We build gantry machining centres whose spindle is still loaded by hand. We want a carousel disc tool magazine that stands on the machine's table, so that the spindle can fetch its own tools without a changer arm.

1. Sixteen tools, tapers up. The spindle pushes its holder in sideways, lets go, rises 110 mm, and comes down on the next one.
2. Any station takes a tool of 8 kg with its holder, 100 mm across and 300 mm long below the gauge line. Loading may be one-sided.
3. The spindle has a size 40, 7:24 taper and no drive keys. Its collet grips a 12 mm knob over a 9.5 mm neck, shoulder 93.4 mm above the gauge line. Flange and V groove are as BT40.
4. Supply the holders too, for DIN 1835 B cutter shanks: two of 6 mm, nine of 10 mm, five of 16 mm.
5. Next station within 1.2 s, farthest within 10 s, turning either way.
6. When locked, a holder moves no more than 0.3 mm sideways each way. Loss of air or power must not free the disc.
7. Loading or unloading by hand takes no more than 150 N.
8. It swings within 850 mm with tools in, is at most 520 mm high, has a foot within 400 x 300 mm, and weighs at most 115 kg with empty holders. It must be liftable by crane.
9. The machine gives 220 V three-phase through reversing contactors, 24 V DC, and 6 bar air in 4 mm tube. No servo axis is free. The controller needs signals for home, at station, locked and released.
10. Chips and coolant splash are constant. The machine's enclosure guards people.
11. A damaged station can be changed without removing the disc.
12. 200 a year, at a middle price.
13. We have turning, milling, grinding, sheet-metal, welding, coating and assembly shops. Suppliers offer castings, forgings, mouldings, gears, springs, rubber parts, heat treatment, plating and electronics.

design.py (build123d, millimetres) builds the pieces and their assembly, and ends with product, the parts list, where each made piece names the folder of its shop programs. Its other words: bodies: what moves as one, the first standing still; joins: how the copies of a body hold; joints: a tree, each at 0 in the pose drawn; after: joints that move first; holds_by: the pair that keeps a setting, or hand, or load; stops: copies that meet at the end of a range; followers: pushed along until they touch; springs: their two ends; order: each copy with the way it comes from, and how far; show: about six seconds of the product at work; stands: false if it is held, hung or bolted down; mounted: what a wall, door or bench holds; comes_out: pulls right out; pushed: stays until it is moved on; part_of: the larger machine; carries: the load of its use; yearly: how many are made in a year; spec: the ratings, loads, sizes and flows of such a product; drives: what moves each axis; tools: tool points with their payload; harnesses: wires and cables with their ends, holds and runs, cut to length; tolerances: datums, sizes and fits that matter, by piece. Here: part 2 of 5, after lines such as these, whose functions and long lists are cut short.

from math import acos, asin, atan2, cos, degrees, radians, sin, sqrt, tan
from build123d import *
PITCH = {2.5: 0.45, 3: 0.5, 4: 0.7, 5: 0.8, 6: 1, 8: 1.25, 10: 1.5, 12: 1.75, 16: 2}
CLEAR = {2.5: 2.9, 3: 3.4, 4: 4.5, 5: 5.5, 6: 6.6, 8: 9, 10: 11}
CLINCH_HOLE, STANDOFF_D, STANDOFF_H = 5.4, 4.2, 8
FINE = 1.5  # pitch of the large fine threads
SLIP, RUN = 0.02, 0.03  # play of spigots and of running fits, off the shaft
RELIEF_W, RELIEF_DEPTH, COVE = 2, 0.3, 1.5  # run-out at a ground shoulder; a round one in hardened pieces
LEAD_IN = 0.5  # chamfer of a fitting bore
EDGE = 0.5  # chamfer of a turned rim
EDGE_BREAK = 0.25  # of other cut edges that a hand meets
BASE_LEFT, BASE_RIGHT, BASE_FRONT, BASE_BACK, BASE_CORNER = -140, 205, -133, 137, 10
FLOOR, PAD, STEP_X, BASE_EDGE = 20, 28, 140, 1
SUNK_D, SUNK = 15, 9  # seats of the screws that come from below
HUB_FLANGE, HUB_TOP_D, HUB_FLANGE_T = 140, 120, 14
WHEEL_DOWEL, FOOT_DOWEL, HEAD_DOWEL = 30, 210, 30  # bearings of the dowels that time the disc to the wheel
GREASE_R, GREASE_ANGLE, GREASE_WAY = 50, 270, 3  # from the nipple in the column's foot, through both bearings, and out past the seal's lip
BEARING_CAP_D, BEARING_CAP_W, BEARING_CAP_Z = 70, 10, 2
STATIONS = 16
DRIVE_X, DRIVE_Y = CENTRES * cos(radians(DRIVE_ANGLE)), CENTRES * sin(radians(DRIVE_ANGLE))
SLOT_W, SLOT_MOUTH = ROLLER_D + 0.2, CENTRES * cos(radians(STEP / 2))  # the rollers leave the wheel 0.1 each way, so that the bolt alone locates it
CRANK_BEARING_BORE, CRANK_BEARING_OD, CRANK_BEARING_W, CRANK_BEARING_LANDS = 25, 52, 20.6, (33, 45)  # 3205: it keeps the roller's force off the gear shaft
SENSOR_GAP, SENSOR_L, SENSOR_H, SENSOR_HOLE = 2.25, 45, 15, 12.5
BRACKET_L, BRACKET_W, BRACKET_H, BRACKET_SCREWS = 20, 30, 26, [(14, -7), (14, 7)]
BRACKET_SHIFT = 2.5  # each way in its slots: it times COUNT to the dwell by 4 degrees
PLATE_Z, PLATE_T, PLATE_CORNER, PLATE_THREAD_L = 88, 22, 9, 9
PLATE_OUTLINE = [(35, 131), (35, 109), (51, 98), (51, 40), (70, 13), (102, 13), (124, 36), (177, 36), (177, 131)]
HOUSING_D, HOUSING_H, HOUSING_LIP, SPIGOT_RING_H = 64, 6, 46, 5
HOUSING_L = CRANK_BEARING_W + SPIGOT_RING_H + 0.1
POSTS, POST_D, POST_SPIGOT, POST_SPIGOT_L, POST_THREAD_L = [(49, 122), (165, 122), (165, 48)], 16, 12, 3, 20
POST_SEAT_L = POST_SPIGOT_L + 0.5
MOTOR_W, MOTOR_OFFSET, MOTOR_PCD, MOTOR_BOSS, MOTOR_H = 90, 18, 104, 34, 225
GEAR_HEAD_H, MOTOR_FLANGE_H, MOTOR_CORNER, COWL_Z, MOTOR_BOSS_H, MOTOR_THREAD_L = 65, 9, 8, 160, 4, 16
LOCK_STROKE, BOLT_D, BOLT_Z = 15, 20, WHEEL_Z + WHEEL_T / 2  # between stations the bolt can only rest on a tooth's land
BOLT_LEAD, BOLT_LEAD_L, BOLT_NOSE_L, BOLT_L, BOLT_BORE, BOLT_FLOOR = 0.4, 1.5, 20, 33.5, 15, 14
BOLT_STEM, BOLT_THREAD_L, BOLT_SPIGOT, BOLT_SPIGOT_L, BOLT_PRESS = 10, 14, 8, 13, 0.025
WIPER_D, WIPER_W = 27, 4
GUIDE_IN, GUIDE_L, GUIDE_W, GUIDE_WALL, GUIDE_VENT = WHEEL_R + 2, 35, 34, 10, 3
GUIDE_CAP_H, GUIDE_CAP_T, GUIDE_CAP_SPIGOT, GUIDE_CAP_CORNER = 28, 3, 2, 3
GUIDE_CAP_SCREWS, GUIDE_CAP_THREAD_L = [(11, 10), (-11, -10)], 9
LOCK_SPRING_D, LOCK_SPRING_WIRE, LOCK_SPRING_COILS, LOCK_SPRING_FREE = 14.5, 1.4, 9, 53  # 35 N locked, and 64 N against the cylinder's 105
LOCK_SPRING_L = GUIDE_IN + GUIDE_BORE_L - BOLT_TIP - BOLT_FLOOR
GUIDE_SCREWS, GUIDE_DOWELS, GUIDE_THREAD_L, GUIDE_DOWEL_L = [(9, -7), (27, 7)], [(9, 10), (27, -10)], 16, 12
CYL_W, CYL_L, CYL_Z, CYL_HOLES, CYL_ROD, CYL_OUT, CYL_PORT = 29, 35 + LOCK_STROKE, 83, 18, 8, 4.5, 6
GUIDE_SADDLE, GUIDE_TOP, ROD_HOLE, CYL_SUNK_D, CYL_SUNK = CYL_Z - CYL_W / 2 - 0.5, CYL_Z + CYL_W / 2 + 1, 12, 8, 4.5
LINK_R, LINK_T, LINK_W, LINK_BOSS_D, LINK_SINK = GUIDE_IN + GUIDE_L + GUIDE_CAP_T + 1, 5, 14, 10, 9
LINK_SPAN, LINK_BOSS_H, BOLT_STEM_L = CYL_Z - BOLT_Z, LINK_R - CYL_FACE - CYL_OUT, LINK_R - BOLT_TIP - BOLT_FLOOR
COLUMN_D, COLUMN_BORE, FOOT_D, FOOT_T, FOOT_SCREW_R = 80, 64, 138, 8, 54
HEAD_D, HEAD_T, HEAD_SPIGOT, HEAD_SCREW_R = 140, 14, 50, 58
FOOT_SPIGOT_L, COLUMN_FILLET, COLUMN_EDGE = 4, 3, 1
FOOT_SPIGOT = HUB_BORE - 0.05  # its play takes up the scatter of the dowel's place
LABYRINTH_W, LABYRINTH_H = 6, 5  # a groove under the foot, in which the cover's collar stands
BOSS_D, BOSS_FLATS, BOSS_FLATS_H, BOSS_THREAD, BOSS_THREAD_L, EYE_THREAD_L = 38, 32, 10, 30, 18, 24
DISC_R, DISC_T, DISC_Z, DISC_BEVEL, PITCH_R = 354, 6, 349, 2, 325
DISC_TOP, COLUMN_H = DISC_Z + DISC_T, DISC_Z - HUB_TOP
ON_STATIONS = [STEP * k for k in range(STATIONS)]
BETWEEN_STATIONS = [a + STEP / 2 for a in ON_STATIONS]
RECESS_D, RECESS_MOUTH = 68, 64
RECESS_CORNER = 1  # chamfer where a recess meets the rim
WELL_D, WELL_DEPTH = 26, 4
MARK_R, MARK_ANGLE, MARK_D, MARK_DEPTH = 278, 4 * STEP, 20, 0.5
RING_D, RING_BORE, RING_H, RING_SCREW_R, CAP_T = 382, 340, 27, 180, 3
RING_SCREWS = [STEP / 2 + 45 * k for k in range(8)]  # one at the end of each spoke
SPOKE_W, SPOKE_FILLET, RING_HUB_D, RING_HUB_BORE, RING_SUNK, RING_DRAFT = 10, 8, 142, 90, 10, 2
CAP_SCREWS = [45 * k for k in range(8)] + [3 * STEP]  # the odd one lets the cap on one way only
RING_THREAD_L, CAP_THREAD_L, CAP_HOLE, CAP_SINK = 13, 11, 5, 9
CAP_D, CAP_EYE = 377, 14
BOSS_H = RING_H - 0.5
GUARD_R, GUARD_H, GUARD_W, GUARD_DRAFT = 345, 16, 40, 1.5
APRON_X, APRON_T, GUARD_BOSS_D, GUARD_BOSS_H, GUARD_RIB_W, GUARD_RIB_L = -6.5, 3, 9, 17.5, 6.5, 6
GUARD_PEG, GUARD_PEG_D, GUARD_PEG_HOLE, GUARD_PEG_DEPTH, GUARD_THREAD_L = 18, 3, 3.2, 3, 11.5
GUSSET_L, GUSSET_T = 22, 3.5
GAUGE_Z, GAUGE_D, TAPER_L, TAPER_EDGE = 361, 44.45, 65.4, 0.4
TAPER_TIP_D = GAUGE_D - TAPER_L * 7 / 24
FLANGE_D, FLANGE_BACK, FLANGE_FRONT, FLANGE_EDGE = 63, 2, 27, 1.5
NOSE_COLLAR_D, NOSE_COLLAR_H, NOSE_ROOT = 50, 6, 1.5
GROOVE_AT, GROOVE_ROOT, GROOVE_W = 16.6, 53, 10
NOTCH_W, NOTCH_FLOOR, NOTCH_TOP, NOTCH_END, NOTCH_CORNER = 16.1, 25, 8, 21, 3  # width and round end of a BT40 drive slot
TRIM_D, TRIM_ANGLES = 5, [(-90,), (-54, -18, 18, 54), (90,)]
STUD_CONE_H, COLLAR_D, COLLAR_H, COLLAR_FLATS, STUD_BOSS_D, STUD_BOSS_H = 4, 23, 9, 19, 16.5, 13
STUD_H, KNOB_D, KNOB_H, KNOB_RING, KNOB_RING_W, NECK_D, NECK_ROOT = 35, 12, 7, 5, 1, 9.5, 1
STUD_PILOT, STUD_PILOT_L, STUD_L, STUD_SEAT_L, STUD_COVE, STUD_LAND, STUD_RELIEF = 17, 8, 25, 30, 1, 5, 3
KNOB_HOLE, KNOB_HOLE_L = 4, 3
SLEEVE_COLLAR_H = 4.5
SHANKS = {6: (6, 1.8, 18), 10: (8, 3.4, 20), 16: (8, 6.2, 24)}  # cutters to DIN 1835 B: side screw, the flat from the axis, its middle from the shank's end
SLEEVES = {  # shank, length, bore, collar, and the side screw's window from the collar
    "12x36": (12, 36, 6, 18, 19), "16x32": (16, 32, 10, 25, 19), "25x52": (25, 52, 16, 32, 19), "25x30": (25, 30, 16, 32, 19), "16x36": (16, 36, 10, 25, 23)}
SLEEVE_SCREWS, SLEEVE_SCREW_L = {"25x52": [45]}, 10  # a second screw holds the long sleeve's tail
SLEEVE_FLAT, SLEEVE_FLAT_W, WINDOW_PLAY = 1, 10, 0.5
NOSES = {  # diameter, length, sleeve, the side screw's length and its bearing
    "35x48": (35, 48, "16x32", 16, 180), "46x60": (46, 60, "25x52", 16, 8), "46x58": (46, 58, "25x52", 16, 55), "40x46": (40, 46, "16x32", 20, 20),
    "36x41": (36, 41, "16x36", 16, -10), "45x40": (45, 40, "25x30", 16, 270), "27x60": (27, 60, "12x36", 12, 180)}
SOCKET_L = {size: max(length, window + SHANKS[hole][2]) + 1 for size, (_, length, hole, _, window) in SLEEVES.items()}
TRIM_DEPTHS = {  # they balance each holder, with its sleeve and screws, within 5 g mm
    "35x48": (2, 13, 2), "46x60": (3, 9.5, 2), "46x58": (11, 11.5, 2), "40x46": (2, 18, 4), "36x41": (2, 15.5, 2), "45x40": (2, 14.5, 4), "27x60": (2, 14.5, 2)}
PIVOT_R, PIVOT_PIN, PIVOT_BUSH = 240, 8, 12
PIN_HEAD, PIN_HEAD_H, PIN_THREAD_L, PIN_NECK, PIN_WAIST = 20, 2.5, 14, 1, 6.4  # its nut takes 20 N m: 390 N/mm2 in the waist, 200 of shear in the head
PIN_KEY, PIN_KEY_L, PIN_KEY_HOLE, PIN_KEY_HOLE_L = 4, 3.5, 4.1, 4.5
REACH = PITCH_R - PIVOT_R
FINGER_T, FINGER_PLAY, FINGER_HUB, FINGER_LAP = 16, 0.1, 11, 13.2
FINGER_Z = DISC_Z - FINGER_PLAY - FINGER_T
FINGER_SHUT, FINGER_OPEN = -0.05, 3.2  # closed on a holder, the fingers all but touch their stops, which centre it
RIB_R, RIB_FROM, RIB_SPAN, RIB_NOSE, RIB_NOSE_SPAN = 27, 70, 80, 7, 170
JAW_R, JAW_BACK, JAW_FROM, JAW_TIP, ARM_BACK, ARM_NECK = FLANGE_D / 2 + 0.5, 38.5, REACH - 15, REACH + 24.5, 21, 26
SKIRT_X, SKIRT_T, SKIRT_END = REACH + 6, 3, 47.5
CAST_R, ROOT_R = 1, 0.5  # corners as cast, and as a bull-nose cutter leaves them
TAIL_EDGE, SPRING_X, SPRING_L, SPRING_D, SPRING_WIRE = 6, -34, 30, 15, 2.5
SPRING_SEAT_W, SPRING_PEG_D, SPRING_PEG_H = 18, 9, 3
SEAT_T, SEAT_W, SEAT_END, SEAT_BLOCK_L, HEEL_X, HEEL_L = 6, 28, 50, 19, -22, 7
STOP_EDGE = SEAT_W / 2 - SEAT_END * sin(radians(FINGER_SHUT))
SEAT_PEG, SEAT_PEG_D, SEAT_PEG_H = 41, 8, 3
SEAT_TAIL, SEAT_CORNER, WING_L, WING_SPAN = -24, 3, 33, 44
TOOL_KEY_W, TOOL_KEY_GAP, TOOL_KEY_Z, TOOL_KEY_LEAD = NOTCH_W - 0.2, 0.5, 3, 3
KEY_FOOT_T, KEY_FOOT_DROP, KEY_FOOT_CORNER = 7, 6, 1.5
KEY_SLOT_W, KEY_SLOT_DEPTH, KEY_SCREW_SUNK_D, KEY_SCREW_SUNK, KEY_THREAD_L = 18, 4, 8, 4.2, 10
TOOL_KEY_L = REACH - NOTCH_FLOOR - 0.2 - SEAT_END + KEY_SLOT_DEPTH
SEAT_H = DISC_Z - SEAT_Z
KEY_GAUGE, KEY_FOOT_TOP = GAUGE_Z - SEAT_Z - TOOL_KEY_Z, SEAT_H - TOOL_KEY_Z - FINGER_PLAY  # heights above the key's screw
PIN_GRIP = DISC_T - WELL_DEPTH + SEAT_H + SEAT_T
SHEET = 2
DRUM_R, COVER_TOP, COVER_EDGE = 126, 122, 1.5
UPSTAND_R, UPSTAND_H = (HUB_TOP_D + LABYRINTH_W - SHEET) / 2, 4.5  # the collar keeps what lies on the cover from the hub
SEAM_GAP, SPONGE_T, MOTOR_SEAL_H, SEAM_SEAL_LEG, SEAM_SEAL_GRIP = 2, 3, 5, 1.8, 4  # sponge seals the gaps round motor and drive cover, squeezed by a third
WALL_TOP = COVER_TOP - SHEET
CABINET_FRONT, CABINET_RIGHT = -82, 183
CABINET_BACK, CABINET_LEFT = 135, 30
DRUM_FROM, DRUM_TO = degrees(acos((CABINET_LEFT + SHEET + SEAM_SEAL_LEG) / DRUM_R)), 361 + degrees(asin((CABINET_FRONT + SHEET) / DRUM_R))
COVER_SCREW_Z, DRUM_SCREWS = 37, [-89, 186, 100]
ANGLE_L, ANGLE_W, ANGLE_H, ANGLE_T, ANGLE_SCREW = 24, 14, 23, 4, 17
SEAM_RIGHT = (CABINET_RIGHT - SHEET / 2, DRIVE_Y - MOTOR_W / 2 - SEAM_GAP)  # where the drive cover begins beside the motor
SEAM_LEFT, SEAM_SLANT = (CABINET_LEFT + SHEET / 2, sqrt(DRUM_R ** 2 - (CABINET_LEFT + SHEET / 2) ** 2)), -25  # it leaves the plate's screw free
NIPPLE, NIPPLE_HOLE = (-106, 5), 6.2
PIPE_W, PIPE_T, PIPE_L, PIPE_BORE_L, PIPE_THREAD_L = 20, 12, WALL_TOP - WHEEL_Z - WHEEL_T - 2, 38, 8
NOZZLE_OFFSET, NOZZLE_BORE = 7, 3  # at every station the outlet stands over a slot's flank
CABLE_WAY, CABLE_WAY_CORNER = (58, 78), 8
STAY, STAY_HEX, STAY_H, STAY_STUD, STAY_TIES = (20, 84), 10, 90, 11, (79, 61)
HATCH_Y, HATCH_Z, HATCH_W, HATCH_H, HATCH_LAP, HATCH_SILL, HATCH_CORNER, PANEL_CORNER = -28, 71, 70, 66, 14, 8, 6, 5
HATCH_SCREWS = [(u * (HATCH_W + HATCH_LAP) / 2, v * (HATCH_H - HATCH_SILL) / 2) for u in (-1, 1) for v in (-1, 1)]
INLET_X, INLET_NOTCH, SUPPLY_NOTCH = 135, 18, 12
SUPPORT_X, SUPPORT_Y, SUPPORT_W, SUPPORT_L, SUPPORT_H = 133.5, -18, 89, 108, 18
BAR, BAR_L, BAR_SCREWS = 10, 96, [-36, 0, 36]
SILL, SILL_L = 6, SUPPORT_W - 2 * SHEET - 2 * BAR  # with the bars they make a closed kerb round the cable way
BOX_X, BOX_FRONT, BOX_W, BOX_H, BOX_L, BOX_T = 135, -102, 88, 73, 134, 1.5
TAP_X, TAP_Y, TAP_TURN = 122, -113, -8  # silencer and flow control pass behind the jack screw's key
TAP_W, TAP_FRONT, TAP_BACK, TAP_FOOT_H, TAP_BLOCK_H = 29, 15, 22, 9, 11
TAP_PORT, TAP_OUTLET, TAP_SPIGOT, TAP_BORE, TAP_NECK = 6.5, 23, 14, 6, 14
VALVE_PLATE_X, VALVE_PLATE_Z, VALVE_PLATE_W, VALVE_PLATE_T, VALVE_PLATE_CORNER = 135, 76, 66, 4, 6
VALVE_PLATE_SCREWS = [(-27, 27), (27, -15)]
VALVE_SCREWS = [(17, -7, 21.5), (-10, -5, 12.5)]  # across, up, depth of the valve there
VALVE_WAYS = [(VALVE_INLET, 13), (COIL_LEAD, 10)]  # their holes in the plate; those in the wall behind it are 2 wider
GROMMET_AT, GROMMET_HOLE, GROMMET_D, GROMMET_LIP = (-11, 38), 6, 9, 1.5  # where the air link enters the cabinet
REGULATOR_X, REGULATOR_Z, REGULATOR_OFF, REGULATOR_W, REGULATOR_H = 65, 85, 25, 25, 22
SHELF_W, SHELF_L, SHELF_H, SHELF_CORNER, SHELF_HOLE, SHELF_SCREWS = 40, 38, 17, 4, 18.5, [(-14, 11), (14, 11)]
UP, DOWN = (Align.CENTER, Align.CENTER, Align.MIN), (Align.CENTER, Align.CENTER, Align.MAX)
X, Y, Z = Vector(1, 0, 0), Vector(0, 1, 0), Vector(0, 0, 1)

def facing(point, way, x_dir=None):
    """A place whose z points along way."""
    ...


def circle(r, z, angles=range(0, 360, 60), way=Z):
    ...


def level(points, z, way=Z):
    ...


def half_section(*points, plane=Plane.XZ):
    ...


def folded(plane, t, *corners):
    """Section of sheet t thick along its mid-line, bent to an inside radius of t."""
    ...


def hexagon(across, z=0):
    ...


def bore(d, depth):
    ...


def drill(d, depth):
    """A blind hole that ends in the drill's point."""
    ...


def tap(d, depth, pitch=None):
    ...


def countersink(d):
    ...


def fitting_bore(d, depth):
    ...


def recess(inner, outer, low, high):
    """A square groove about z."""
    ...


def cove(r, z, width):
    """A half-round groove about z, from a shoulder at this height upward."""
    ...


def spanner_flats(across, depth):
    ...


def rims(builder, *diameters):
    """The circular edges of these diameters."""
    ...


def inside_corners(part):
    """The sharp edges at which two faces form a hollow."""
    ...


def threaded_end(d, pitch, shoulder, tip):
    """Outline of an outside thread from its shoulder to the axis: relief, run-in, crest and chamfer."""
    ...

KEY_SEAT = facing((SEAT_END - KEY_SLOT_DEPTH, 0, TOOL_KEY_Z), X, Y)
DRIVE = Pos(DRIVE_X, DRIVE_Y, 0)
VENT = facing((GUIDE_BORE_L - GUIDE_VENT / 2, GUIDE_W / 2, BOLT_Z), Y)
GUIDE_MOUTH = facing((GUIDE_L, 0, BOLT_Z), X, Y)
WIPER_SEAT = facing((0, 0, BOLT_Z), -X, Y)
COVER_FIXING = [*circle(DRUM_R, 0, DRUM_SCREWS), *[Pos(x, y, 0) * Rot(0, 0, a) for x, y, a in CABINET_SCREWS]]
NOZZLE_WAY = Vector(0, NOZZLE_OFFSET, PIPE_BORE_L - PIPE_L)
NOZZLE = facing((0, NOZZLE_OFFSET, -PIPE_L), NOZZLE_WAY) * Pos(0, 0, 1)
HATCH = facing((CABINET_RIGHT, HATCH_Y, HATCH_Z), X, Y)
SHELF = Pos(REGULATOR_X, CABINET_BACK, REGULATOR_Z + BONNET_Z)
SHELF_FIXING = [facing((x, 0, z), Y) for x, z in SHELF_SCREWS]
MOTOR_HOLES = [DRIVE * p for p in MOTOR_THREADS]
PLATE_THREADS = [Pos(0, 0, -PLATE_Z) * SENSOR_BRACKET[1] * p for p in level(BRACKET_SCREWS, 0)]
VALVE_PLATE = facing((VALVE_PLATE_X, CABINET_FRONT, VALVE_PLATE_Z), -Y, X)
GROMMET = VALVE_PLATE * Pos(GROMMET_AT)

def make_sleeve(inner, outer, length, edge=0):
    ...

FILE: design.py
def make_sensor_bracket():
    with BuildPart() as bracket:
        extrude(folded(Plane.XZ, SHEET, (BRACKET_L, SHEET / 2), (SHEET / 2, SHEET / 2), (SHEET / 2, BRACKET_H)), amount=BRACKET_W / 2, both=True)
        with BuildSketch(), Locations(*BRACKET_SCREWS):
            SlotCenterToCenter(2 * BRACKET_SHIFT, CLEAR[4], rotation=90)
        extrude(amount=SHEET, mode=Mode.SUBTRACT)
        with Locations(facing((SHEET, 0, SENSOR_H), X)):
            bore(SENSOR_HOLE, SHEET)  # for an M12 sensor or bulkhead union
    return bracket.part


def make_motor_post():
    h = PLATE_Z - FLOOR
    with BuildPart() as post:
        with Locations((0, 0, h / 2)):
            Cylinder(POST_D / 2, h)
            Cylinder((POST_SPIGOT - SLIP) / 2, h + 2 * POST_SPIGOT_L)
        chamfer(rims(post, POST_D, POST_SPIGOT - SLIP), EDGE)
        with Locations(facing((0, 0, -POST_SPIGOT_L), -Z), Pos(0, 0, h + POST_SPIGOT_L)):
            tap(8, POST_THREAD_L)
    return post.part


def make_motor_plate():
    with BuildPart() as plate:
        with BuildSketch() as outline:
            Polygon(*PLATE_OUTLINE, align=None)
            fillet(outline.vertices(), PLATE_CORNER)
        extrude(amount=PLATE_T)
        with Locations(DRIVE):
            Cylinder(HOUSING_D / 2, HOUSING_H, align=DOWN)
            Hole(HOUSING_LIP / 2)
        with Locations(DRIVE * Pos(0, 0, PLATE_T)):
            fitting_bore(CRANK_BEARING_OD, HOUSING_L)
        with Locations(*MOTOR_HOLES, *level(POSTS, 0, -Z)):
            bore(CLEAR[8], PLATE_T)
        with Locations(*level(POSTS, 0, -Z)):
            fitting_bore(POST_SPIGOT, POST_SEAT_L)
        with Locations(*PLATE_THREADS):
            tap(4, PLATE_THREAD_L)
    return plate.part


def make_spigot_ring():
    """Centres the motor's boss in the bearing's bore, and keeps the outer ring down."""
    return make_sleeve(MOTOR_BOSS, CRANK_BEARING_OD - SLIP, SPIGOT_RING_H, EDGE)


# ---- Lock
def make_lock_guide():
    """It shifts 0.5 each way on its screws, and is dowelled to the base only once the bolt has been lined up with the drive."""
    wall = GUIDE_L - GUIDE_WALL
    with BuildPart() as guide:
        side = half_section((0, FLOOR), (GUIDE_L, FLOOR), (GUIDE_L, GUIDE_TOP), (wall, GUIDE_TOP), (wall, GUIDE_SADDLE), (0, GUIDE_SADDLE))
        extrude(side, amount=GUIDE_W / 2, both=True)
        with Locations(GUIDE_MOUTH):
            fitting_bore(BOLT_D, GUIDE_L)
            with Locations(*GUIDE_CAP_SCREWS):
                tap(4, GUIDE_CAP_THREAD_L)
        with Locations(WIPER_SEAT):
            fitting_bore(WIPER_D, WIPER_W)
        with Locations(VENT):
            bore(GUIDE_VENT, GUIDE_W / 2)
        with Locations(facing((GUIDE_L, 0, CYL_Z), X, Y)):
            bore(ROD_HOLE, GUIDE_WALL)
            with GridLocations(CYL_HOLES, CYL_HOLES, 2, 2):
                bore(CLEAR[4], GUIDE_WALL)
                bore(CYL_SUNK_D, CYL_SUNK)
        with Locations(*level(GUIDE_SCREWS, FLOOR, -Z)):
            tap(8, GUIDE_THREAD_L)
        with Locations(*level(GUIDE_DOWELS, FLOOR, -Z)):
            drill(6, GUIDE_DOWEL_L)
    return guide.part


def make_guide_cap():
    """Seats the spring and guides the bolt's stem. With link and cap off, both come out through the hatch."""
    with BuildPart() as cap:
        add(flat_panel(GUIDE_W, GUIDE_CAP_H, GUIDE_CAP_CORNER, GUIDE_CAP_T, GUIDE_CAP_SCREWS, CLEAR[4]))
        Cylinder((BOLT_D - SLIP) / 2, GUIDE_CAP_SPIGOT, align=DOWN)
        chamfer(cap.edges().sort_by(Axis.Z)[0], EDGE)
        Hole(BOLT_STEM / 2)
    return cap.part


def make_lock_bolt():
    """A cup round the spring. Its nose runs in the wiper, its head in the guide."""
    r, nose = (BOLT_D - RUN) / 2, (SLOT_W - RUN) / 2
    with BuildPart() as bolt:
        revolve(half_section((0, 0), (nose - BOLT_LEAD, 0), (nose, BOLT_LEAD_L), (nose, BOLT_NOSE_L), (r, BOLT_NOSE_L + 1), (r, BOLT_L - EDGE),
                             (r - EDGE, BOLT_L), (0, BOLT_L)), Axis.Z)
        with Locations((0, 0, BOLT_L)):
            fitting_bore(BOLT_BORE, BOLT_L - BOLT_FLOOR)
            bore(BOLT_SPIGOT, BOLT_L)
        fillet(min(rims(bolt, BOLT_BORE), key=lambda e: e.center().Z), ROOT_R)
    return bolt.part


def make_bolt_stem():
    r, spigot = (BOLT_STEM - RUN) / 2, (BOLT_SPIGOT + BOLT_PRESS) / 2
    with BuildPart() as stem:
        revolve(half_section((0, -BOLT_SPIGOT_L), (spigot - 0.3, -BOLT_SPIGOT_L), (spigot, 1 - BOLT_SPIGOT_L), (spigot, 0), (r, 0), (r, BOLT_STEM_L - EDGE),
                             (r - EDGE, BOLT_STEM_L), (0, BOLT_STEM_L)), Axis.Z)
        recess(spigot - RELIEF_DEPTH, spigot, -RELIEF_W, 0)
        with Locations((0, 0, BOLT_STEM_L)):
            tap(4, BOLT_THREAD_L)
    return stem.part


def make_lock_spring():
    return make_sleeve(LOCK_SPRING_D - 2 * LOCK_SPRING_WIRE, LOCK_SPRING_D, LOCK_SPRING_L)


def make_lock_link():
    with BuildPart() as link:
        with BuildSketch():
            with Locations((LINK_SPAN / 2, 0)):
                SlotCenterToCenter(LINK_SPAN, LINK_W)
        extrude(amount=LINK_T)
        with Locations((LINK_SPAN, 0)):
            Cylinder(LINK_BOSS_D / 2, LINK_BOSS_H, align=DOWN)
        with Locations((0, 0, LINK_T), (LINK_SPAN, 0, LINK_T)):
            bore(CLEAR[4], LINK_T + LINK_BOSS_H)
            countersink(LINK_SINK)
    return link.part


# ---- Carousel
def make_column():
    h, r, top, neck = COLUMN_H, COLUMN_D / 2, COLUMN_H + DISC_T, COLUMN_H - HEAD_T
    spigot, foot = (HEAD_SPIGOT - SLIP) / 2, FOOT_SPIGOT / 2
    with BuildPart() as column:
        revolve(half_section(
            (COLUMN_BORE / 2, -FOOT_SPIGOT_L), (foot - 1, -FOOT_SPIGOT_L), (foot, 1 - FOOT_SPIGOT_L), (foot, 0), (FOOT_D / 2, 0), (FOOT_D / 2, FOOT_T),
            (r, FOOT_T), (r, neck), (HEAD_D / 2, neck), (HEAD_D / 2, h), (spigot, h), (spigot, top - 1), (spigot - 1, top),
            (BOSS_THREAD / 2, top), (BOSS_THREAD / 2, neck), (COLUMN_BORE / 2, neck)), Axis.Z)
        fillet([*rims(column, COLUMN_D), max(rims(column, COLUMN_BORE), key=lambda e: e.center().Z)], COLUMN_FILLET)
        chamfer(rims(column, FOOT_D, HEAD_D), COLUMN_EDGE)
        recess(HUB_TOP_D / 2, HUB_TOP_D / 2 + LABYRINTH_W, 0, LABYRINTH_H)
        with Locations(facing((0, 0, -FOOT_SPIGOT_L), -Z)):  # for the cap that shuts the cast bore off from the bearings
            fitting_bore(BEARING_CAP_D, FOOT_SPIGOT_L + BEARING_CAP_Z + BEARING_CAP_W)
        with Locations(*circle(GREASE_R, FOOT_T, [GREASE_ANGLE])):
            bore(6, FOOT_T)
        with Locations(*circle(FOOT_SCREW_R, FOOT_T)):
            bore(CLEAR[6], FOOT_T)
        with Locations(*circle(FOOT_SCREW_R, FOOT_T, [FOOT_DOWEL])):
            bore(6, FOOT_T)
        with Locations(*circle(HEAD_SCREW_R, h, [*range(0, 360, 60), HEAD_DOWEL])):
            bore(8, HEAD_T)
    return column.part


def make_lifting_boss():
    """Closes the column's core hole, and takes an M12 eye bolt through the cap."""
    with BuildPart() as boss:
        revolve(half_section((0, BOSS_H), (BOSS_D / 2, BOSS_H), (BOSS_D / 2, 0), *threaded_end(BOSS_THREAD, FINE, 0, -BOSS_THREAD_L)), Axis.Z)
        chamfer(rims(boss, BOSS_D), EDGE)
        with Locations((0, 0, BOSS_H)):
            tap(12, EYE_THREAD_L)
            spanner_flats(BOSS_FLATS, BOSS_FLATS_H)
    return boss.part


def disc_recesses():
    side = RECESS_MOUTH / 2
    corner, flare = sqrt(DISC_R ** 2 - side ** 2) - PITCH_R - RECESS_CORNER, 3 * RECESS_CORNER
    with BuildSketch() as recesses:
        with PolarLocations(PITCH_R, STATIONS):
            Circle(RECESS_D / 2)
            Rectangle(RECESS_D, RECESS_MOUTH, align=(Align.MIN, Align.CENTER))
            Polygon((corner, side), (corner, -side), (corner + flare, -side - flare), (corner + flare, side + flare), align=None)
    return recesses.sketch


def make_tool_disc():
    r = HEAD_SPIGOT / 2
    with BuildPart() as disc:
        revolve(half_section((r + LEAD_IN, 0), (DISC_R - DISC_BEVEL, 0), (DISC_R, DISC_BEVEL), (DISC_R, DISC_T - EDGE), (DISC_R - EDGE, DISC_T),
                             (r, DISC_T), (r, LEAD_IN)), Axis.Z)
        extrude(disc_recesses(), amount=DISC_T, mode=Mode.SUBTRACT)
        with Locations(*circle(PIVOT_R, DISC_T, ON_STATIONS)):
            fitting_bore(WELL_D, WELL_DEPTH)
            bore(PIVOT_PIN, DISC_T)
        with Locations(*circle(PIVOT_R + SEAT_PEG, 0, ON_STATIONS, -Z)):
            bore(SEAT_PEG_D, SEAT_PEG_H + 0.5)
        with Locations(*circle(GUARD_R - GUARD_PEG, 0, BETWEEN_STATIONS, -Z)):
            drill(GUARD_PEG_HOLE, GUARD_PEG_DEPTH)
        with Locations(*circle(MARK_R, DISC_T, [MARK_ANGLE])):
            bore(MARK_D, MARK_DEPTH)  # spot face that stands on the cabinet's side when the disc is at home
        for r, angles, d in ((GUARD_R, BETWEEN_STATIONS, CLEAR[5]), (RING_SCREW_R, RING_SCREWS, CLEAR[6]), (HEAD_SCREW_R, range(0, 360, 60), CLEAR[8]), (HEAD_SCREW_R, [HEAD_DOWEL], 8)):
            with Locations(*circle(r, DISC_T, angles)):
                bore(d, DISC_T)
    return disc.part


def ring_windows(stock=0):
    """The cast openings in the hub and between the spokes, running on through the stock on both faces."""
    lean = stock * tan(radians(RING_DRAFT))
    with BuildPart() as windows:
        with BuildSketch(Plane.XY.offset(-stock)) as plan:
            Circle(RING_BORE / 2 + lean)
            Circle(RING_HUB_D / 2 - lean, mode=Mode.SUBTRACT)
            with Locations(*[Rot(0, 0, a) for a in RING_SCREWS]):
                Rectangle(RING_D, SPOKE_W - 2 * lean, align=(Align.MIN, Align.CENTER), mode=Mode.SUBTRACT)
            fillet([v for v in plan.vertices() if abs(v.Y) > 0.001], SPOKE_FILLET + lean)
            Circle(RING_HUB_BORE / 2 + lean)
        extrude(amount=RING_H + 2 * stock, taper=RING_DRAFT)
    return windows.part


def make_centre_ring():
    """A spoked wheel under the cap: it carries the tools' weight and tilt from the disc to the column's head."""
    with BuildPart() as ring:
        Cylinder(RING_D / 2, RING_H, align=UP)
        chamfer(rims(ring, RING_D), EDGE)
        add(ring_windows(), mode=Mode.SUBTRACT)
        with Locations(*circle(HEAD_SCREW_R, RING_H)):
            bore(CLEAR[8], RING_H)
            bore(SUNK_D, RING_SUNK)
        with Locations(*circle(RING_SCREW_R, 0, RING_SCREWS, -Z)):
            tap(6, RING_THREAD_L)
        with Locations(*circle(RING_SCREW_R, RING_H, CAP_SCREWS)):
            tap(4, CAP_THREAD_L)
    return ring.part


def make_centre_cap():
    with BuildPart() as cap:
        Cylinder(CAP_D / 2, CAP_T, align=UP)
        with Locations((0, 0, CAP_T)):
            bore(CAP_EYE, CAP_T)
        chamfer(cap.edges().group_by(Axis.Z)[-1], EDGE_BREAK)
        with Locations(*circle(RING_SCREW_R, CAP_T, CAP_SCREWS)):
            bore(CAP_HOLE, CAP_T)
            countersink(CAP_SINK)
    return cap.part


def make_rim_guard():
    back, low = APRON_X - APRON_T, -GUARD_BOSS_H - 0.5
    with BuildPart() as guard:
        with BuildSketch() as plan:
            with Locations((-GUARD_R, 0)):  # apron
                Circle(GUARD_R + APRON_X)
                Circle(GUARD_R + back, mode=Mode.SUBTRACT)
            Rectangle(GUARD_W, GUARD_W, mode=Mode.INTERSECT)
            Circle(GUARD_BOSS_D / 2)
            Rectangle(GUARD_RIB_L, GUARD_RIB_W, align=(Align.MIN, Align.CENTER))
            Rectangle(GUSSET_L, GUSSET_T, align=(Align.MAX, Align.CENTER))
            fillet(plan.vertices(), 0.8)
        extrude(amount=GUARD_BOSS_H, dir=-Z)
        draft(guard.faces().filter_by(Plane.XY, reverse=True), Plane.XY.reverse(), GUARD_DRAFT)
        trim = half_section((-GUSSET_L - 1, 0), (back - 2, -GUARD_H), (APRON_X + 1.5, -GUARD_H), (APRON_X + 2.5, low), (-GUSSET_L - 1, low))
        extrude(trim, amount=GUARD_W, both=True, mode=Mode.SUBTRACT)
        with Locations((-GUARD_PEG, 0)):
            Cone(GUARD_PEG_D / 2, 0.45 * GUARD_PEG_D, GUARD_PEG_DEPTH - 0.5, align=UP)
        tap(5, GUARD_THREAD_L)
    return guard.part


def finger_blank():
    """The finger of the +y side before its hub is lapped. Its rib has the section of the BT40 V groove; its skirt slides behind the rim guard and keeps chips out."""
    groove = GAUGE_Z - GROOVE_AT - FINGER_Z
    crest = GROOVE_W / 2 - (FLANGE_D / 2 - RIB_R) * tan(radians(30)) - SLIP
    half = FINGER_T - groove
    flank = (half - crest) / tan(radians(30))
    out, centre = Vector(cos(radians(RIB_FROM)), sin(radians(RIB_FROM))), Vector(REACH, 0)
    heel, lip = Vector(REACH - sqrt(JAW_R ** 2 - STOP_EDGE ** 2), STOP_EDGE), centre + out * JAW_R
    seat, back, tail, knee = SPRING_L / 2, RIB_R + RIB_NOSE, SPRING_X - SPRING_SEAT_W / 2, SPRING_X + SPRING_SEAT_W / 2
    with BuildPart() as finger:
        with BuildSketch():
            with BuildLine():
                skirt = (SKIRT_X, JAW_BACK), (SKIRT_X, SKIRT_END), (SKIRT_X - SKIRT_T, SKIRT_END), (SKIRT_X - SKIRT_T, JAW_BACK)
                FilletPolyline(lip, (JAW_TIP, JAW_R), (JAW_TIP, JAW_BACK), *skirt, (JAW_FROM, JAW_BACK), (0, ARM_BACK), (tail, ARM_BACK + 1),
                               (tail, seat), (knee, seat), (knee, TAIL_EDGE), (FINGER_LAP, TAIL_EDGE), (ARM_NECK, STOP_EDGE), heel, radius=CAST_R)
                RadiusArc(heel, lip, JAW_R)
            make_face()
        extrude(amount=FINGER_T, dir=Z)
        with Locations(facing((SPRING_X, seat, FINGER_T / 2), -Y)):
            Cone(SPRING_PEG_D / 2, SPRING_PEG_D / 2 - 0.2, SPRING_PEG_H, align=UP)
        fillet(rims(finger, SPRING_PEG_D), ROOT_R)
        radial = Plane(centre + Z * groove, x_dir=out, z_dir=out.cross(Z))
        rib = half_section((RIB_R, -crest), (RIB_R + flank, -half), (back, -half), (back, half), (RIB_R + flank, half), (RIB_R, crest), plane=radial)
        revolve(rib, Axis(centre, Z), RIB_SPAN)
        revolve(rib, Axis(centre + out * back, Z), RIB_NOSE_SPAN)  # the rounded nose leads the holder in and out
    return finger.part


def lapped_finger(blank, side):
    """The hub is half as high as the finger, on this side of its middle; the other finger's hub turns in the lap beside it."""
    middle = facing((0, 0, (FINGER_T + side * FINGER_PLAY) / 2), Z * side)
    with BuildPart() as lap:
        Cylinder(FINGER_LAP, FINGER_T, align=DOWN)
        fillet(rims(lap, 2 * FINGER_LAP), ROOT_R)
    with BuildPart() as finger:
        add(blank)
        Cylinder(FINGER_HUB, FINGER_T, align=UP)
        fillet([e for e in inside_corners(finger.part) if e.center().X < FINGER_HUB], CAST_R)
        with Locations(middle):
            add(lap, mode=Mode.SUBTRACT)
        Hole(PIVOT_BUSH / 2)
    return finger.part


def make_left_finger():
    return lapped_finger(finger_blank(), 1)


def make_right_finger():
    return lapped_finger(mirror(finger_blank(), Plane.XZ), -1)


def make_gripper_base():
    heel = (TAIL_EDGE + HEEL_X * sin(radians(FINGER_OPEN))) / cos(radians(FINGER_OPEN))
    with BuildPart() as base:
        with BuildSketch() as sole:
            with Locations((SEAT_TAIL, 0)):
                Rectangle(SEAT_END - SEAT_TAIL, SEAT_W, align=(Align.MIN, Align.CENTER))
            with Locations((SEAT_END, 0)):  # the fingers ride on these wings
                Rectangle(WING_L, WING_SPAN, align=(Align.MAX, Align.CENTER))
            fillet(sole.vertices(), SEAT_CORNER)
        extrude(amount=-SEAT_T)
        with Locations((SEAT_END, 0)):  # empty fingers close on this block
            Box(SEAT_BLOCK_L, SEAT_W, SEAT_H, align=(Align.MAX, Align.CENTER, Align.MIN))
        with Locations((HEEL_X, 0)):  # they open as far as the heel, which bears on the disc against the tool's weight
            Box(HEEL_L, 2 * heel, SEAT_H, align=(Align.MIN, Align.CENTER, Align.MIN))
        with Locations(KEY_SEAT):
            Box(KEY_SLOT_W, 2 * SEAT_H, KEY_SLOT_DEPTH, align=UP, mode=Mode.SUBTRACT)
            tap(4, KEY_THREAD_L)
        with Locations((SEAT_PEG, 0, SEAT_H)):
            Cylinder((SEAT_PEG_D - 2 * SLIP) / 2, SEAT_PEG_H, align=UP)
        chamfer(base.edges().sort_by(Axis.Z)[-1], 0.4)
        bore(PIVOT_PIN, SEAT_T)
    return base.part


def drive_slot(plane, width, gap=0):
    """Outline of a holder's notch below a gauge line at the plane's origin, or of the key that enters it."""
    r, top, end = width / 2, -NOTCH_TOP - gap, gap - NOTCH_END
    with BuildSketch(plane) as outline:
        with BuildLine():
            FilletPolyline((r, end + r), (r, top), (-r, top), (-r, end + r), radius=NOTCH_CORNER - gap)
            ThreePointArc((-r, end + r), (0, end), (r, end + r))
        make_face()
    return outline.sketch


def key_foot():
    with BuildSketch() as foot, Locations((0, -KEY_FOOT_DROP)):
        RectangleRounded(KEY_SLOT_W - 0.1, KEY_FOOT_DROP + KEY_GAUGE - NOTCH_TOP + TOOL_KEY_GAP, KEY_FOOT_CORNER, align=(Align.CENTER, Align.MIN))
    return foot.sketch


def make_gripper_key():
    """Enters the flange's notch; its tapered nose turns the holder into line."""
    r, step = TOOL_KEY_W / 2, KEY_FOOT_T + 2 * ROOT_R
    with BuildPart() as key:
        extrude(key_foot(), amount=KEY_FOOT_T)
        extrude(drive_slot(Plane((0, KEY_GAUGE, 0)), TOOL_KEY_W, TOOL_KEY_GAP), amount=TOOL_KEY_L, dir=Z)
        fillet(inside_corners(key.part), ROOT_R)
        for s in (-1, 1):
            lead = half_section((s * (r - TOOL_KEY_LEAD), TOOL_KEY_L), (s * (r + 1), TOOL_KEY_L), (s * (r + 1), TOOL_KEY_L - TOOL_KEY_LEAD - 1))
            extrude(lead, amount=KEY_GAUGE, both=True, mode=Mode.SUBTRACT)
        with Locations((0, 0, KEY_FOOT_T)):
            bore(CLEAR[4], KEY_FOOT_T)
            bore(KEY_SCREW_SUNK_D, KEY_SCREW_SUNK)
        fillet(inside_corners(key.part), ROOT_R)
        with BuildSketch(Plane.YZ), Locations((KEY_FOOT_TOP, step)):  # the foot lies under the disc
            RectangleRounded(KEY_GAUGE, 2 * step, ROOT_R, align=(Align.MIN, Align.MAX))
        extrude(amount=KEY_SLOT_W, both=True, mode=Mode.SUBTRACT)
    return key.part


def make_pivot_pin():
    r, crest, head, end, relief = (PIVOT_PIN - SLIP) / 2, PIVOT_PIN / 2, PIN_HEAD / 2, PIN_GRIP + PIN_THREAD_L, RELIEF_W / 2 - PIN_GRIP
    with BuildPart() as pin:
        revolve(half_section((0, PIN_HEAD_H), (head - EDGE, PIN_HEAD_H), (head, PIN_HEAD_H - EDGE), (head, 0), (r, 0), (r, relief), (crest, relief),
                             (crest, 1 - end), (crest - 1, -end), (0, -end)), Axis.Z)
        cove(r, -PIN_NECK, PIN_NECK)
        cove((PIN_WAIST + RELIEF_W) / 2, -PIN_GRIP, RELIEF_W)
        with Locations(facing((0, 0, -end), -Z)):
            drill(PIN_KEY_HOLE, PIN_KEY_HOLE_L)
        extrude(hexagon(PIN_KEY, -end), amount=PIN_KEY_L, mode=Mode.SUBTRACT)  # a key holds it while the nut is tightened
    return pin.part


def make_pivot_bush():
    return make_sleeve(PIVOT_PIN, PIVOT_BUSH - RUN, SEAT_H, 0.3)


def make_finger_spring():
    return make_sleeve(SPRING_D - 2 * SPRING_WIRE, SPRING_D, SPRING_L)


# ---- Tool holders
def screws_of(size):
    """A holder's screws: thread and length, the tip from the axis, and the place from the front face. The first bears on the cutter's flat."""
    _, _, sleeve, length, _ = NOSES[size]
    shank, _, hole, _, window = SLEEVES[sleeve]
    thread, flat, _ = SHANKS[hole]
    return [((thread, length), flat, window), *[((8, SLEEVE_SCREW_L), shank / 2 - SLEEVE_FLAT, z) for z in SLEEVE_SCREWS.get(sleeve, [])]]


def make_holder(size):
    """Side-lock holder for a spindle without drive keys. Trim holes in the groove's root balance the gripper key's notch."""
    d, length, sleeve, _, bearing = NOSES[size]
    shank, _, _, collar, _ = SLEEVES[sleeve]
    step, under = NOSE_COLLAR_D / 2, -FLANGE_FRONT - NOSE_COLLAR_H
    r, root, gauge, nose, front = FLANGE_D / 2, GROOVE_ROOT / 2, GAUGE_D / 2, d / 2, -FLANGE_FRONT - length
    floor, bevel = GROOVE_W / 2 - (r - root) * tan(radians(30)), min(nose - collar / 2 - 0.5, 5)
    with BuildPart() as notch:
        extrude(drive_slot(Plane.YZ.offset(-NOTCH_FLOOR), NOTCH_W), amount=r, dir=-X)
        fillet(notch.edges().group_by(Axis.X)[-1], ROOT_R)
    with BuildPart() as holder:
        revolve(half_section(
            (0, front), (nose - bevel, front), (nose, front + bevel), (nose, under), (step, under), (step, -FLANGE_FRONT), (r - 1, -FLANGE_FRONT), (r, 1 - FLANGE_FRONT),
            (r, -GROOVE_AT - GROOVE_W / 2), (root, -GROOVE_AT - floor), (root, floor - GROOVE_AT), (r, GROOVE_W / 2 - GROOVE_AT), (r, -FLANGE_BACK - FLANGE_EDGE),
            (r - FLANGE_EDGE, -FLANGE_BACK), (gauge, -FLANGE_BACK), (gauge, 0), (TAPER_TIP_D / 2, TAPER_L), (0, TAPER_L)), Axis.Z)
        fillet([max(rims(holder, across), key=lambda e: e.center().Z) for across in (d, NOSE_COLLAR_D)], NOSE_ROOT)
        chamfer(min(rims(holder, NOSE_COLLAR_D), key=lambda e: e.center().Z), EDGE_BREAK)
        chamfer(rims(holder, TAPER_TIP_D), TAPER_EDGE)
        with BuildSketch(Plane.XZ), Locations((gauge, -FLANGE_BACK / 2)):  # run-out for the grinding wheel
            Circle(FLANGE_BACK / 2)
        revolve(axis=Axis.Z, mode=Mode.SUBTRACT)
        with Locations((0, 0, TAPER_L)):
            tap(16, STUD_SEAT_L)
            bore(STUD_PILOT, STUD_PILOT_L)
            countersink(STUD_PILOT + 1)
        with Locations(facing((0, 0, front), -Z)):
            drill(shank, SOCKET_L[sleeve])
            countersink(shank + 1)
        for (thread, _), _, z in screws_of(size):
            with Locations(*circle(nose, front + z, [bearing], X)):
                bore(thread, nose)
        add(notch, mode=Mode.SUBTRACT)
        for depth, angles in zip(TRIM_DEPTHS[size], TRIM_ANGLES):
            with Locations(*circle(root + 1, -GROOVE_AT, angles, X)):
                drill(TRIM_D, depth + 1)
    return holder.part

def make_pull_stud():
    """Thread, pilot, collar and lengths to MAS 403, with a slim knob for the host's own collet. A pull of 12 kN puts 170 N/mm2 on its least section, the neck."""
    knob, neck, step, collar, pilot, shoulder = KNOB_D / 2, NECK_D / 2, STUD_BOSS_D / 2, COLLAR_D / 2, (STUD_PILOT - SLIP) / 2, STUD_H - KNOB_H
    with BuildPart() as stud:
        revolve(half_section((0, STUD_H), (knob - 1, STUD_H), (knob, STUD_H - 1), (knob, shoulder), (neck, shoulder - knob + neck), (neck, STUD_BOSS_H),
                             (step - 1, STUD_BOSS_H), (step, STUD_BOSS_H - 1), (step, COLLAR_H), (collar - 1, COLLAR_H), (collar, COLLAR_H - 1), (collar, STUD_CONE_H),
                             (TAPER_TIP_D / 2 - TAPER_EDGE, 0), (pilot, 0), (pilot, EDGE - STUD_LAND), (8, -STUD_LAND), (8, 1.4 - STUD_L), (6.6, -STUD_L), (0, -STUD_L)), Axis.Z)
        fillet(rims(stud, NECK_D), NECK_ROOT)
        fillet(min(rims(stud, STUD_BOSS_D), key=lambda e: e.center().Z), ROOT_R)
        cove(knob, STUD_H - KNOB_RING, KNOB_RING_W)
        cove(pilot, -STUD_COVE, STUD_COVE)
        cove(8, -STUD_LAND - STUD_RELIEF, STUD_RELIEF)  # run-out of the M16 thread
        with BuildSketch(Plane.XZ), Locations((0, STUD_CONE_H)), GridLocations(2 * COLLAR_FLATS, 1, 2, 1):  # spanner flats
            RectangleRounded(COLLAR_FLATS, COLLAR_H, ROOT_R, align=(Align.CENTER, Align.MIN))
        extrude(amount=collar, both=True, mode=Mode.SUBTRACT)
        with Locations((0, 0, STUD_H)):
            drill(KNOB_HOLE, KNOB_HOLE_L)
    return stud.part


def make_reducing_sleeve(size):
    """The side screw passes through its window onto the cutter's flat, and keeps the empty sleeve in."""
    shank, length, hole, collar, window = SLEEVES[size]
    r, h = (shank - SLIP) / 2, SLEEVE_COLLAR_H
    with BuildPart() as sleeve:
        revolve(half_section((hole / 2, -h), (collar / 2 - 1, -h), (collar / 2, 1 - h), (collar / 2, 0), (r, 0), (r, length - 1), (r - 0.6, length), (hole / 2, length)), Axis.Z)
        chamfer(rims(sleeve, hole), LEAD_IN)
        recess(r - RELIEF_DEPTH, r, 0, RELIEF_W)
        with Locations(facing((r, 0, window), X)):
            drill(SHANKS[hole][0] + WINDOW_PLAY, r)
        for z in SLEEVE_SCREWS.get(size, []):
            with Locations((shank / 2, 0, z)):
                Box(2 * SLEEVE_FLAT, shank, SLEEVE_FLAT_W, mode=Mode.SUBTRACT)
    return sleeve.part


# ---- Cover
def gear_head(gap):
    with BuildSketch() as outline, Locations((DRIVE_X + MOTOR_OFFSET, DRIVE_Y)):
        RectangleRounded(MOTOR_W + 2 * gap, MOTOR_W + 2 * gap, MOTOR_CORNER + gap)
    return outline.sketch


def make_cover_top():
    with BuildPart() as top:
        with BuildSketch():
            Circle(DRUM_R)
            with Locations((CABINET_LEFT, CABINET_FRONT)):
                RectangleRounded(CABINET_RIGHT - CABINET_LEFT, DRIVE_Y - CABINET_FRONT, 2 * SHEET, align=Align.MIN)
            Circle(UPSTAND_R + SHEET, mode=Mode.SUBTRACT)
            with Locations((DRIVE_X + MOTOR_OFFSET - MOTOR_W / 2 - SEAM_GAP, SEAM_RIGHT[1])):  # the drive comes out through this bay
                RectangleRounded(CABINET_RIGHT, CABINET_BACK, MOTOR_CORNER + SEAM_GAP, align=Align.MIN, mode=Mode.SUBTRACT)
            with Locations(SEAM_LEFT):
                Rectangle(MOTOR_W, MOTOR_W, SEAM_SLANT, (Align.CENTER, Align.MIN), Mode.SUBTRACT)
            with Locations((SUPPORT_X, SUPPORT_Y)):  # way for cables and air
                RectangleRounded(*CABLE_WAY, CABLE_WAY_CORNER, mode=Mode.SUBTRACT)
            with Locations(NIPPLE, STAY):
                Circle(NIPPLE_HOLE / 2, mode=Mode.SUBTRACT)
        extrude(amount=SHEET)
        fillet(top.faces().sort_by(Axis.Z)[-1].outer_wire().edges(), COVER_EDGE)
    return top.part


def make_cover_collar():
    return make_sleeve(2 * UPSTAND_R, 2 * (UPSTAND_R + SHEET), SHEET + UPSTAND_H)


def make_drum_wall():
    with BuildPart() as wall:
        section = half_section((DRUM_R - SHEET, FLOOR), (DRUM_R, FLOOR), (DRUM_R, WALL_TOP), (DRUM_R - SHEET, WALL_TOP), plane=Plane.XZ.rotated((0, 0, DRUM_FROM)))
        revolve(section, Axis.Z, DRUM_TO - DRUM_FROM)
        with Locations(*circle(DRUM_R, COVER_SCREW_Z, DRUM_SCREWS, X)):
            bore(CLEAR[4], 2 * SHEET)
    return wall.part


def cover_wall(*corners):
    """A folded wall that stands on the floor and on the pad, with the holes for the cover angles."""
    with BuildPart() as wall:
        extrude(folded(Plane.XY.offset(FLOOR), SHEET, *corners), amount=WALL_TOP - FLOOR, dir=Z)
        pad = half_section((STEP_X, FLOOR), (BASE_RIGHT, FLOOR), (BASE_RIGHT, PAD), (STEP_X + PAD - FLOOR, PAD))
        extrude(pad, amount=BASE_BACK, both=True, mode=Mode.SUBTRACT)
        with Locations(*[f * facing((0, 0, COVER_SCREW_Z), X) for f in COVER_FIXING[len(DRUM_SCREWS):]]):
            bore(CLEAR[4], SHEET)
    return wall.part


def air_notch(x, y, height, width):
    """A wall lifts off over an air fitting"""
    with BuildSketch(Plane.XZ.offset(-y)) as notch:
        with Locations((x, FLOOR)):
            SlotOverall(2 * height + width, width, rotation=90)
    return notch.sketch


def make_cabinet_wall():
    front, right = CABINET_FRONT + SHEET / 2, CABINET_RIGHT - SHEET / 2
    with BuildPart() as wall:
        add(cover_wall((sqrt(DRUM_R ** 2 - (CABINET_FRONT + SHEET) ** 2), front), (right, front), SEAM_RIGHT))
        with BuildSketch(Plane(HATCH)):
            RectangleRounded(HATCH_W, HATCH_H, HATCH_CORNER)
        extrude(amount=-SHEET, mode=Mode.SUBTRACT)
        with Locations(*[HATCH * p for p in level(HATCH_SCREWS, 0)], *[VALVE_PLATE * p for p in level(VALVE_PLATE_SCREWS, 0)]):
            bore(CLINCH_HOLE, SHEET)
        for place, d in VALVE_WAYS:
            with Locations(VALVE_PLATE * Pos(place)):
                bore(d + 2, SHEET)
        with Locations(GROMMET):
            bore(GROMMET_HOLE, SHEET)
        extrude(air_notch(TAP_X + (TAP_Y - front) * tan(radians(TAP_TURN)), front, TAP_FOOT_H + TAP_PORT, SUPPLY_NOTCH), amount=SHEET, both=True, mode=Mode.SUBTRACT)
    return wall.part


# With the drive cover and the three grippers above it off, motor and crank lift from their posts and come out to the rear
def make_drive_cover_wall():
    (right, first), (left, last), back = SEAM_RIGHT, SEAM_LEFT, CABINET_BACK - SHEET / 2
    with BuildPart() as wall:
        add(cover_wall((right, first + SEAM_GAP), (right, back), (left, back), (left, last + SEAM_GAP)))
        with Locations(*[SHELF * p for p in SHELF_FIXING]):
            bore(CLINCH_HOLE, SHEET)
        extrude(air_notch(INLET_X, back, SENSOR_H, INLET_NOTCH), amount=SHEET, both=True, mode=Mode.SUBTRACT)
    return wall.part


def make_drive_cover_top():
    with BuildPart() as top:
        with BuildSketch():
            with Locations((CABINET_RIGHT, CABINET_BACK)):
                RectangleRounded(CABINET_RIGHT - CABINET_LEFT, MOTOR_W / 3, 2 * SHEET, align=Align.MAX)
            with Locations((CABINET_RIGHT, SEAM_RIGHT[1] + SEAM_GAP)):
                Rectangle(MOTOR_W / 2, MOTOR_W, align=(Align.MAX, Align.MIN))
            with Locations(Pos(SEAM_LEFT) * Pos(0, SEAM_GAP)):
                Rectangle(MOTOR_W, MOTOR_W, SEAM_SLANT, (Align.CENTER, Align.MAX), Mode.SUBTRACT)
            with Locations((0, 0), (0, -MOTOR_W / 2)):
                add(gear_head(SEAM_GAP), mode=Mode.SUBTRACT)
        extrude(amount=SHEET)
    return top.part


def make_motor_seal():
    """A frame glued round the gear head. Its square corner fills the angle in which the two covers meet."""
    side = MOTOR_W / 2 + SPONGE_T
    with BuildPart() as seal:
        with BuildSketch():
            add(gear_head(SPONGE_T))
            with Locations((DRIVE_X + MOTOR_OFFSET, DRIVE_Y)):
                Rectangle(side, side, align=(Align.MIN, Align.MAX))
            add(gear_head(0), mode=Mode.SUBTRACT)
        extrude(amount=MOTOR_SEAL_H)
    return seal.part


def make_cover_angle():
    m = ANGLE_T / 2
    with BuildPart() as angle:
        extrude(folded(Plane.XZ, ANGLE_T, (-ANGLE_L, m), (-m, m), (-m, ANGLE_H)), amount=ANGLE_W / 2, both=True)
        with Locations((-ANGLE_SCREW, 0, ANGLE_T)):
            bore(CLEAR[5], ANGLE_T)
        with Locations(facing((0, 0, COVER_SCREW_Z - FLOOR), X)):
            bore(4, ANGLE_T)
    return angle.part


def make_regulator_bracket():
    m = SHEET / 2
    with BuildPart() as bracket:
        extrude(folded(Plane.YZ, SHEET, (SHELF_L, m), (m, m), (m, SHELF_H)), amount=SHELF_W / 2, both=True)
        fillet(bracket.edges().filter_by(Axis.Z).group_by(Axis.Y)[-1] + bracket.edges().filter_by(Axis.Y).group_by(Axis.Z)[-1], SHELF_CORNER)
        with Locations((0, REGULATOR_OFF, SHEET)):
            bore(SHELF_HOLE, SHEET)  # for the bonnet's M18 x 1 panel thread
        with Locations(*SHELF_FIXING), Locations((0, 0, SHEET)):
            bore(CLEAR[4], SHEET)
    return bracket.part


def make_grease_pipe():
    """Welded under the cover, it leads the nipple's grease onto a slot's flank; the rollers carry it to the others."""
    with BuildPart() as pipe:
        with Locations((0, NOZZLE_OFFSET / 2)):
            Box(PIPE_T, PIPE_W, PIPE_L, align=DOWN)
        bore(6, PIPE_THREAD_L)
        drill(6 - PITCH[6], PIPE_BORE_L)
        with Locations(NOZZLE):
            drill(NOZZLE_BORE, NOZZLE_WAY.length + 1)
    return pipe.part


def make_cable_stay():
    """The motor's cables are tied to it, clear of the turning column."""
    with BuildPart() as stay:
        extrude(hexagon(STAY_HEX, -STAY_H), amount=STAY_H + STAY_STUD)
        revolve(half_section((0, -STAY_H), (STAY_HEX / 2 - 0.2, -STAY_H), (0.6 * STAY_HEX, 1 - STAY_H), (0.6 * STAY_HEX, 0),
                             *threaded_end(6, PITCH[6], 0, STAY_STUD)), Axis.Z, mode=Mode.INTERSECT)
    return stay.part


def flat_panel(w, h, corner, t, screws, d):
    with BuildPart() as panel:
        with BuildSketch():
            RectangleRounded(w, h, corner)
            with Locations(*screws):
                Circle(d / 2, mode=Mode.SUBTRACT)
        extrude(amount=t)
    return panel.part


def make_service_panel():
    return flat_panel(HATCH_W + 2 * HATCH_LAP, HATCH_H + 2 * HATCH_SILL, PANEL_CORNER, BOX_T, HATCH_SCREWS, CLEAR[4])


def make_valve_plate():
    with BuildPart() as plate:
        add(flat_panel(VALVE_PLATE_W, VALVE_PLATE_W, VALVE_PLATE_CORNER, VALVE_PLATE_T, VALVE_PLATE_SCREWS, CLEAR[4]))
        with Locations(*[(x, y, VALVE_PLATE_T) for x, y, _ in VALVE_SCREWS]):
            bore(3, VALVE_PLATE_T)
        for place, d in VALVE_WAYS:
            with Locations(place):
                Hole(d / 2)
    return plate.part


# ---- Terminal box
def make_support_bar():
    with BuildPart() as bar:
        Box(BAR, BAR_L, BAR, align=UP)
        with Locations(*[facing((BAR / 2, y, BAR / 2), X) for y in BAR_SCREWS]):
            bore(3, BAR)
    return bar.part


def make_sill_bar():
    with BuildPart() as bar:
        Box(SILL_L, SILL, SILL, align=UP)
    return bar.part
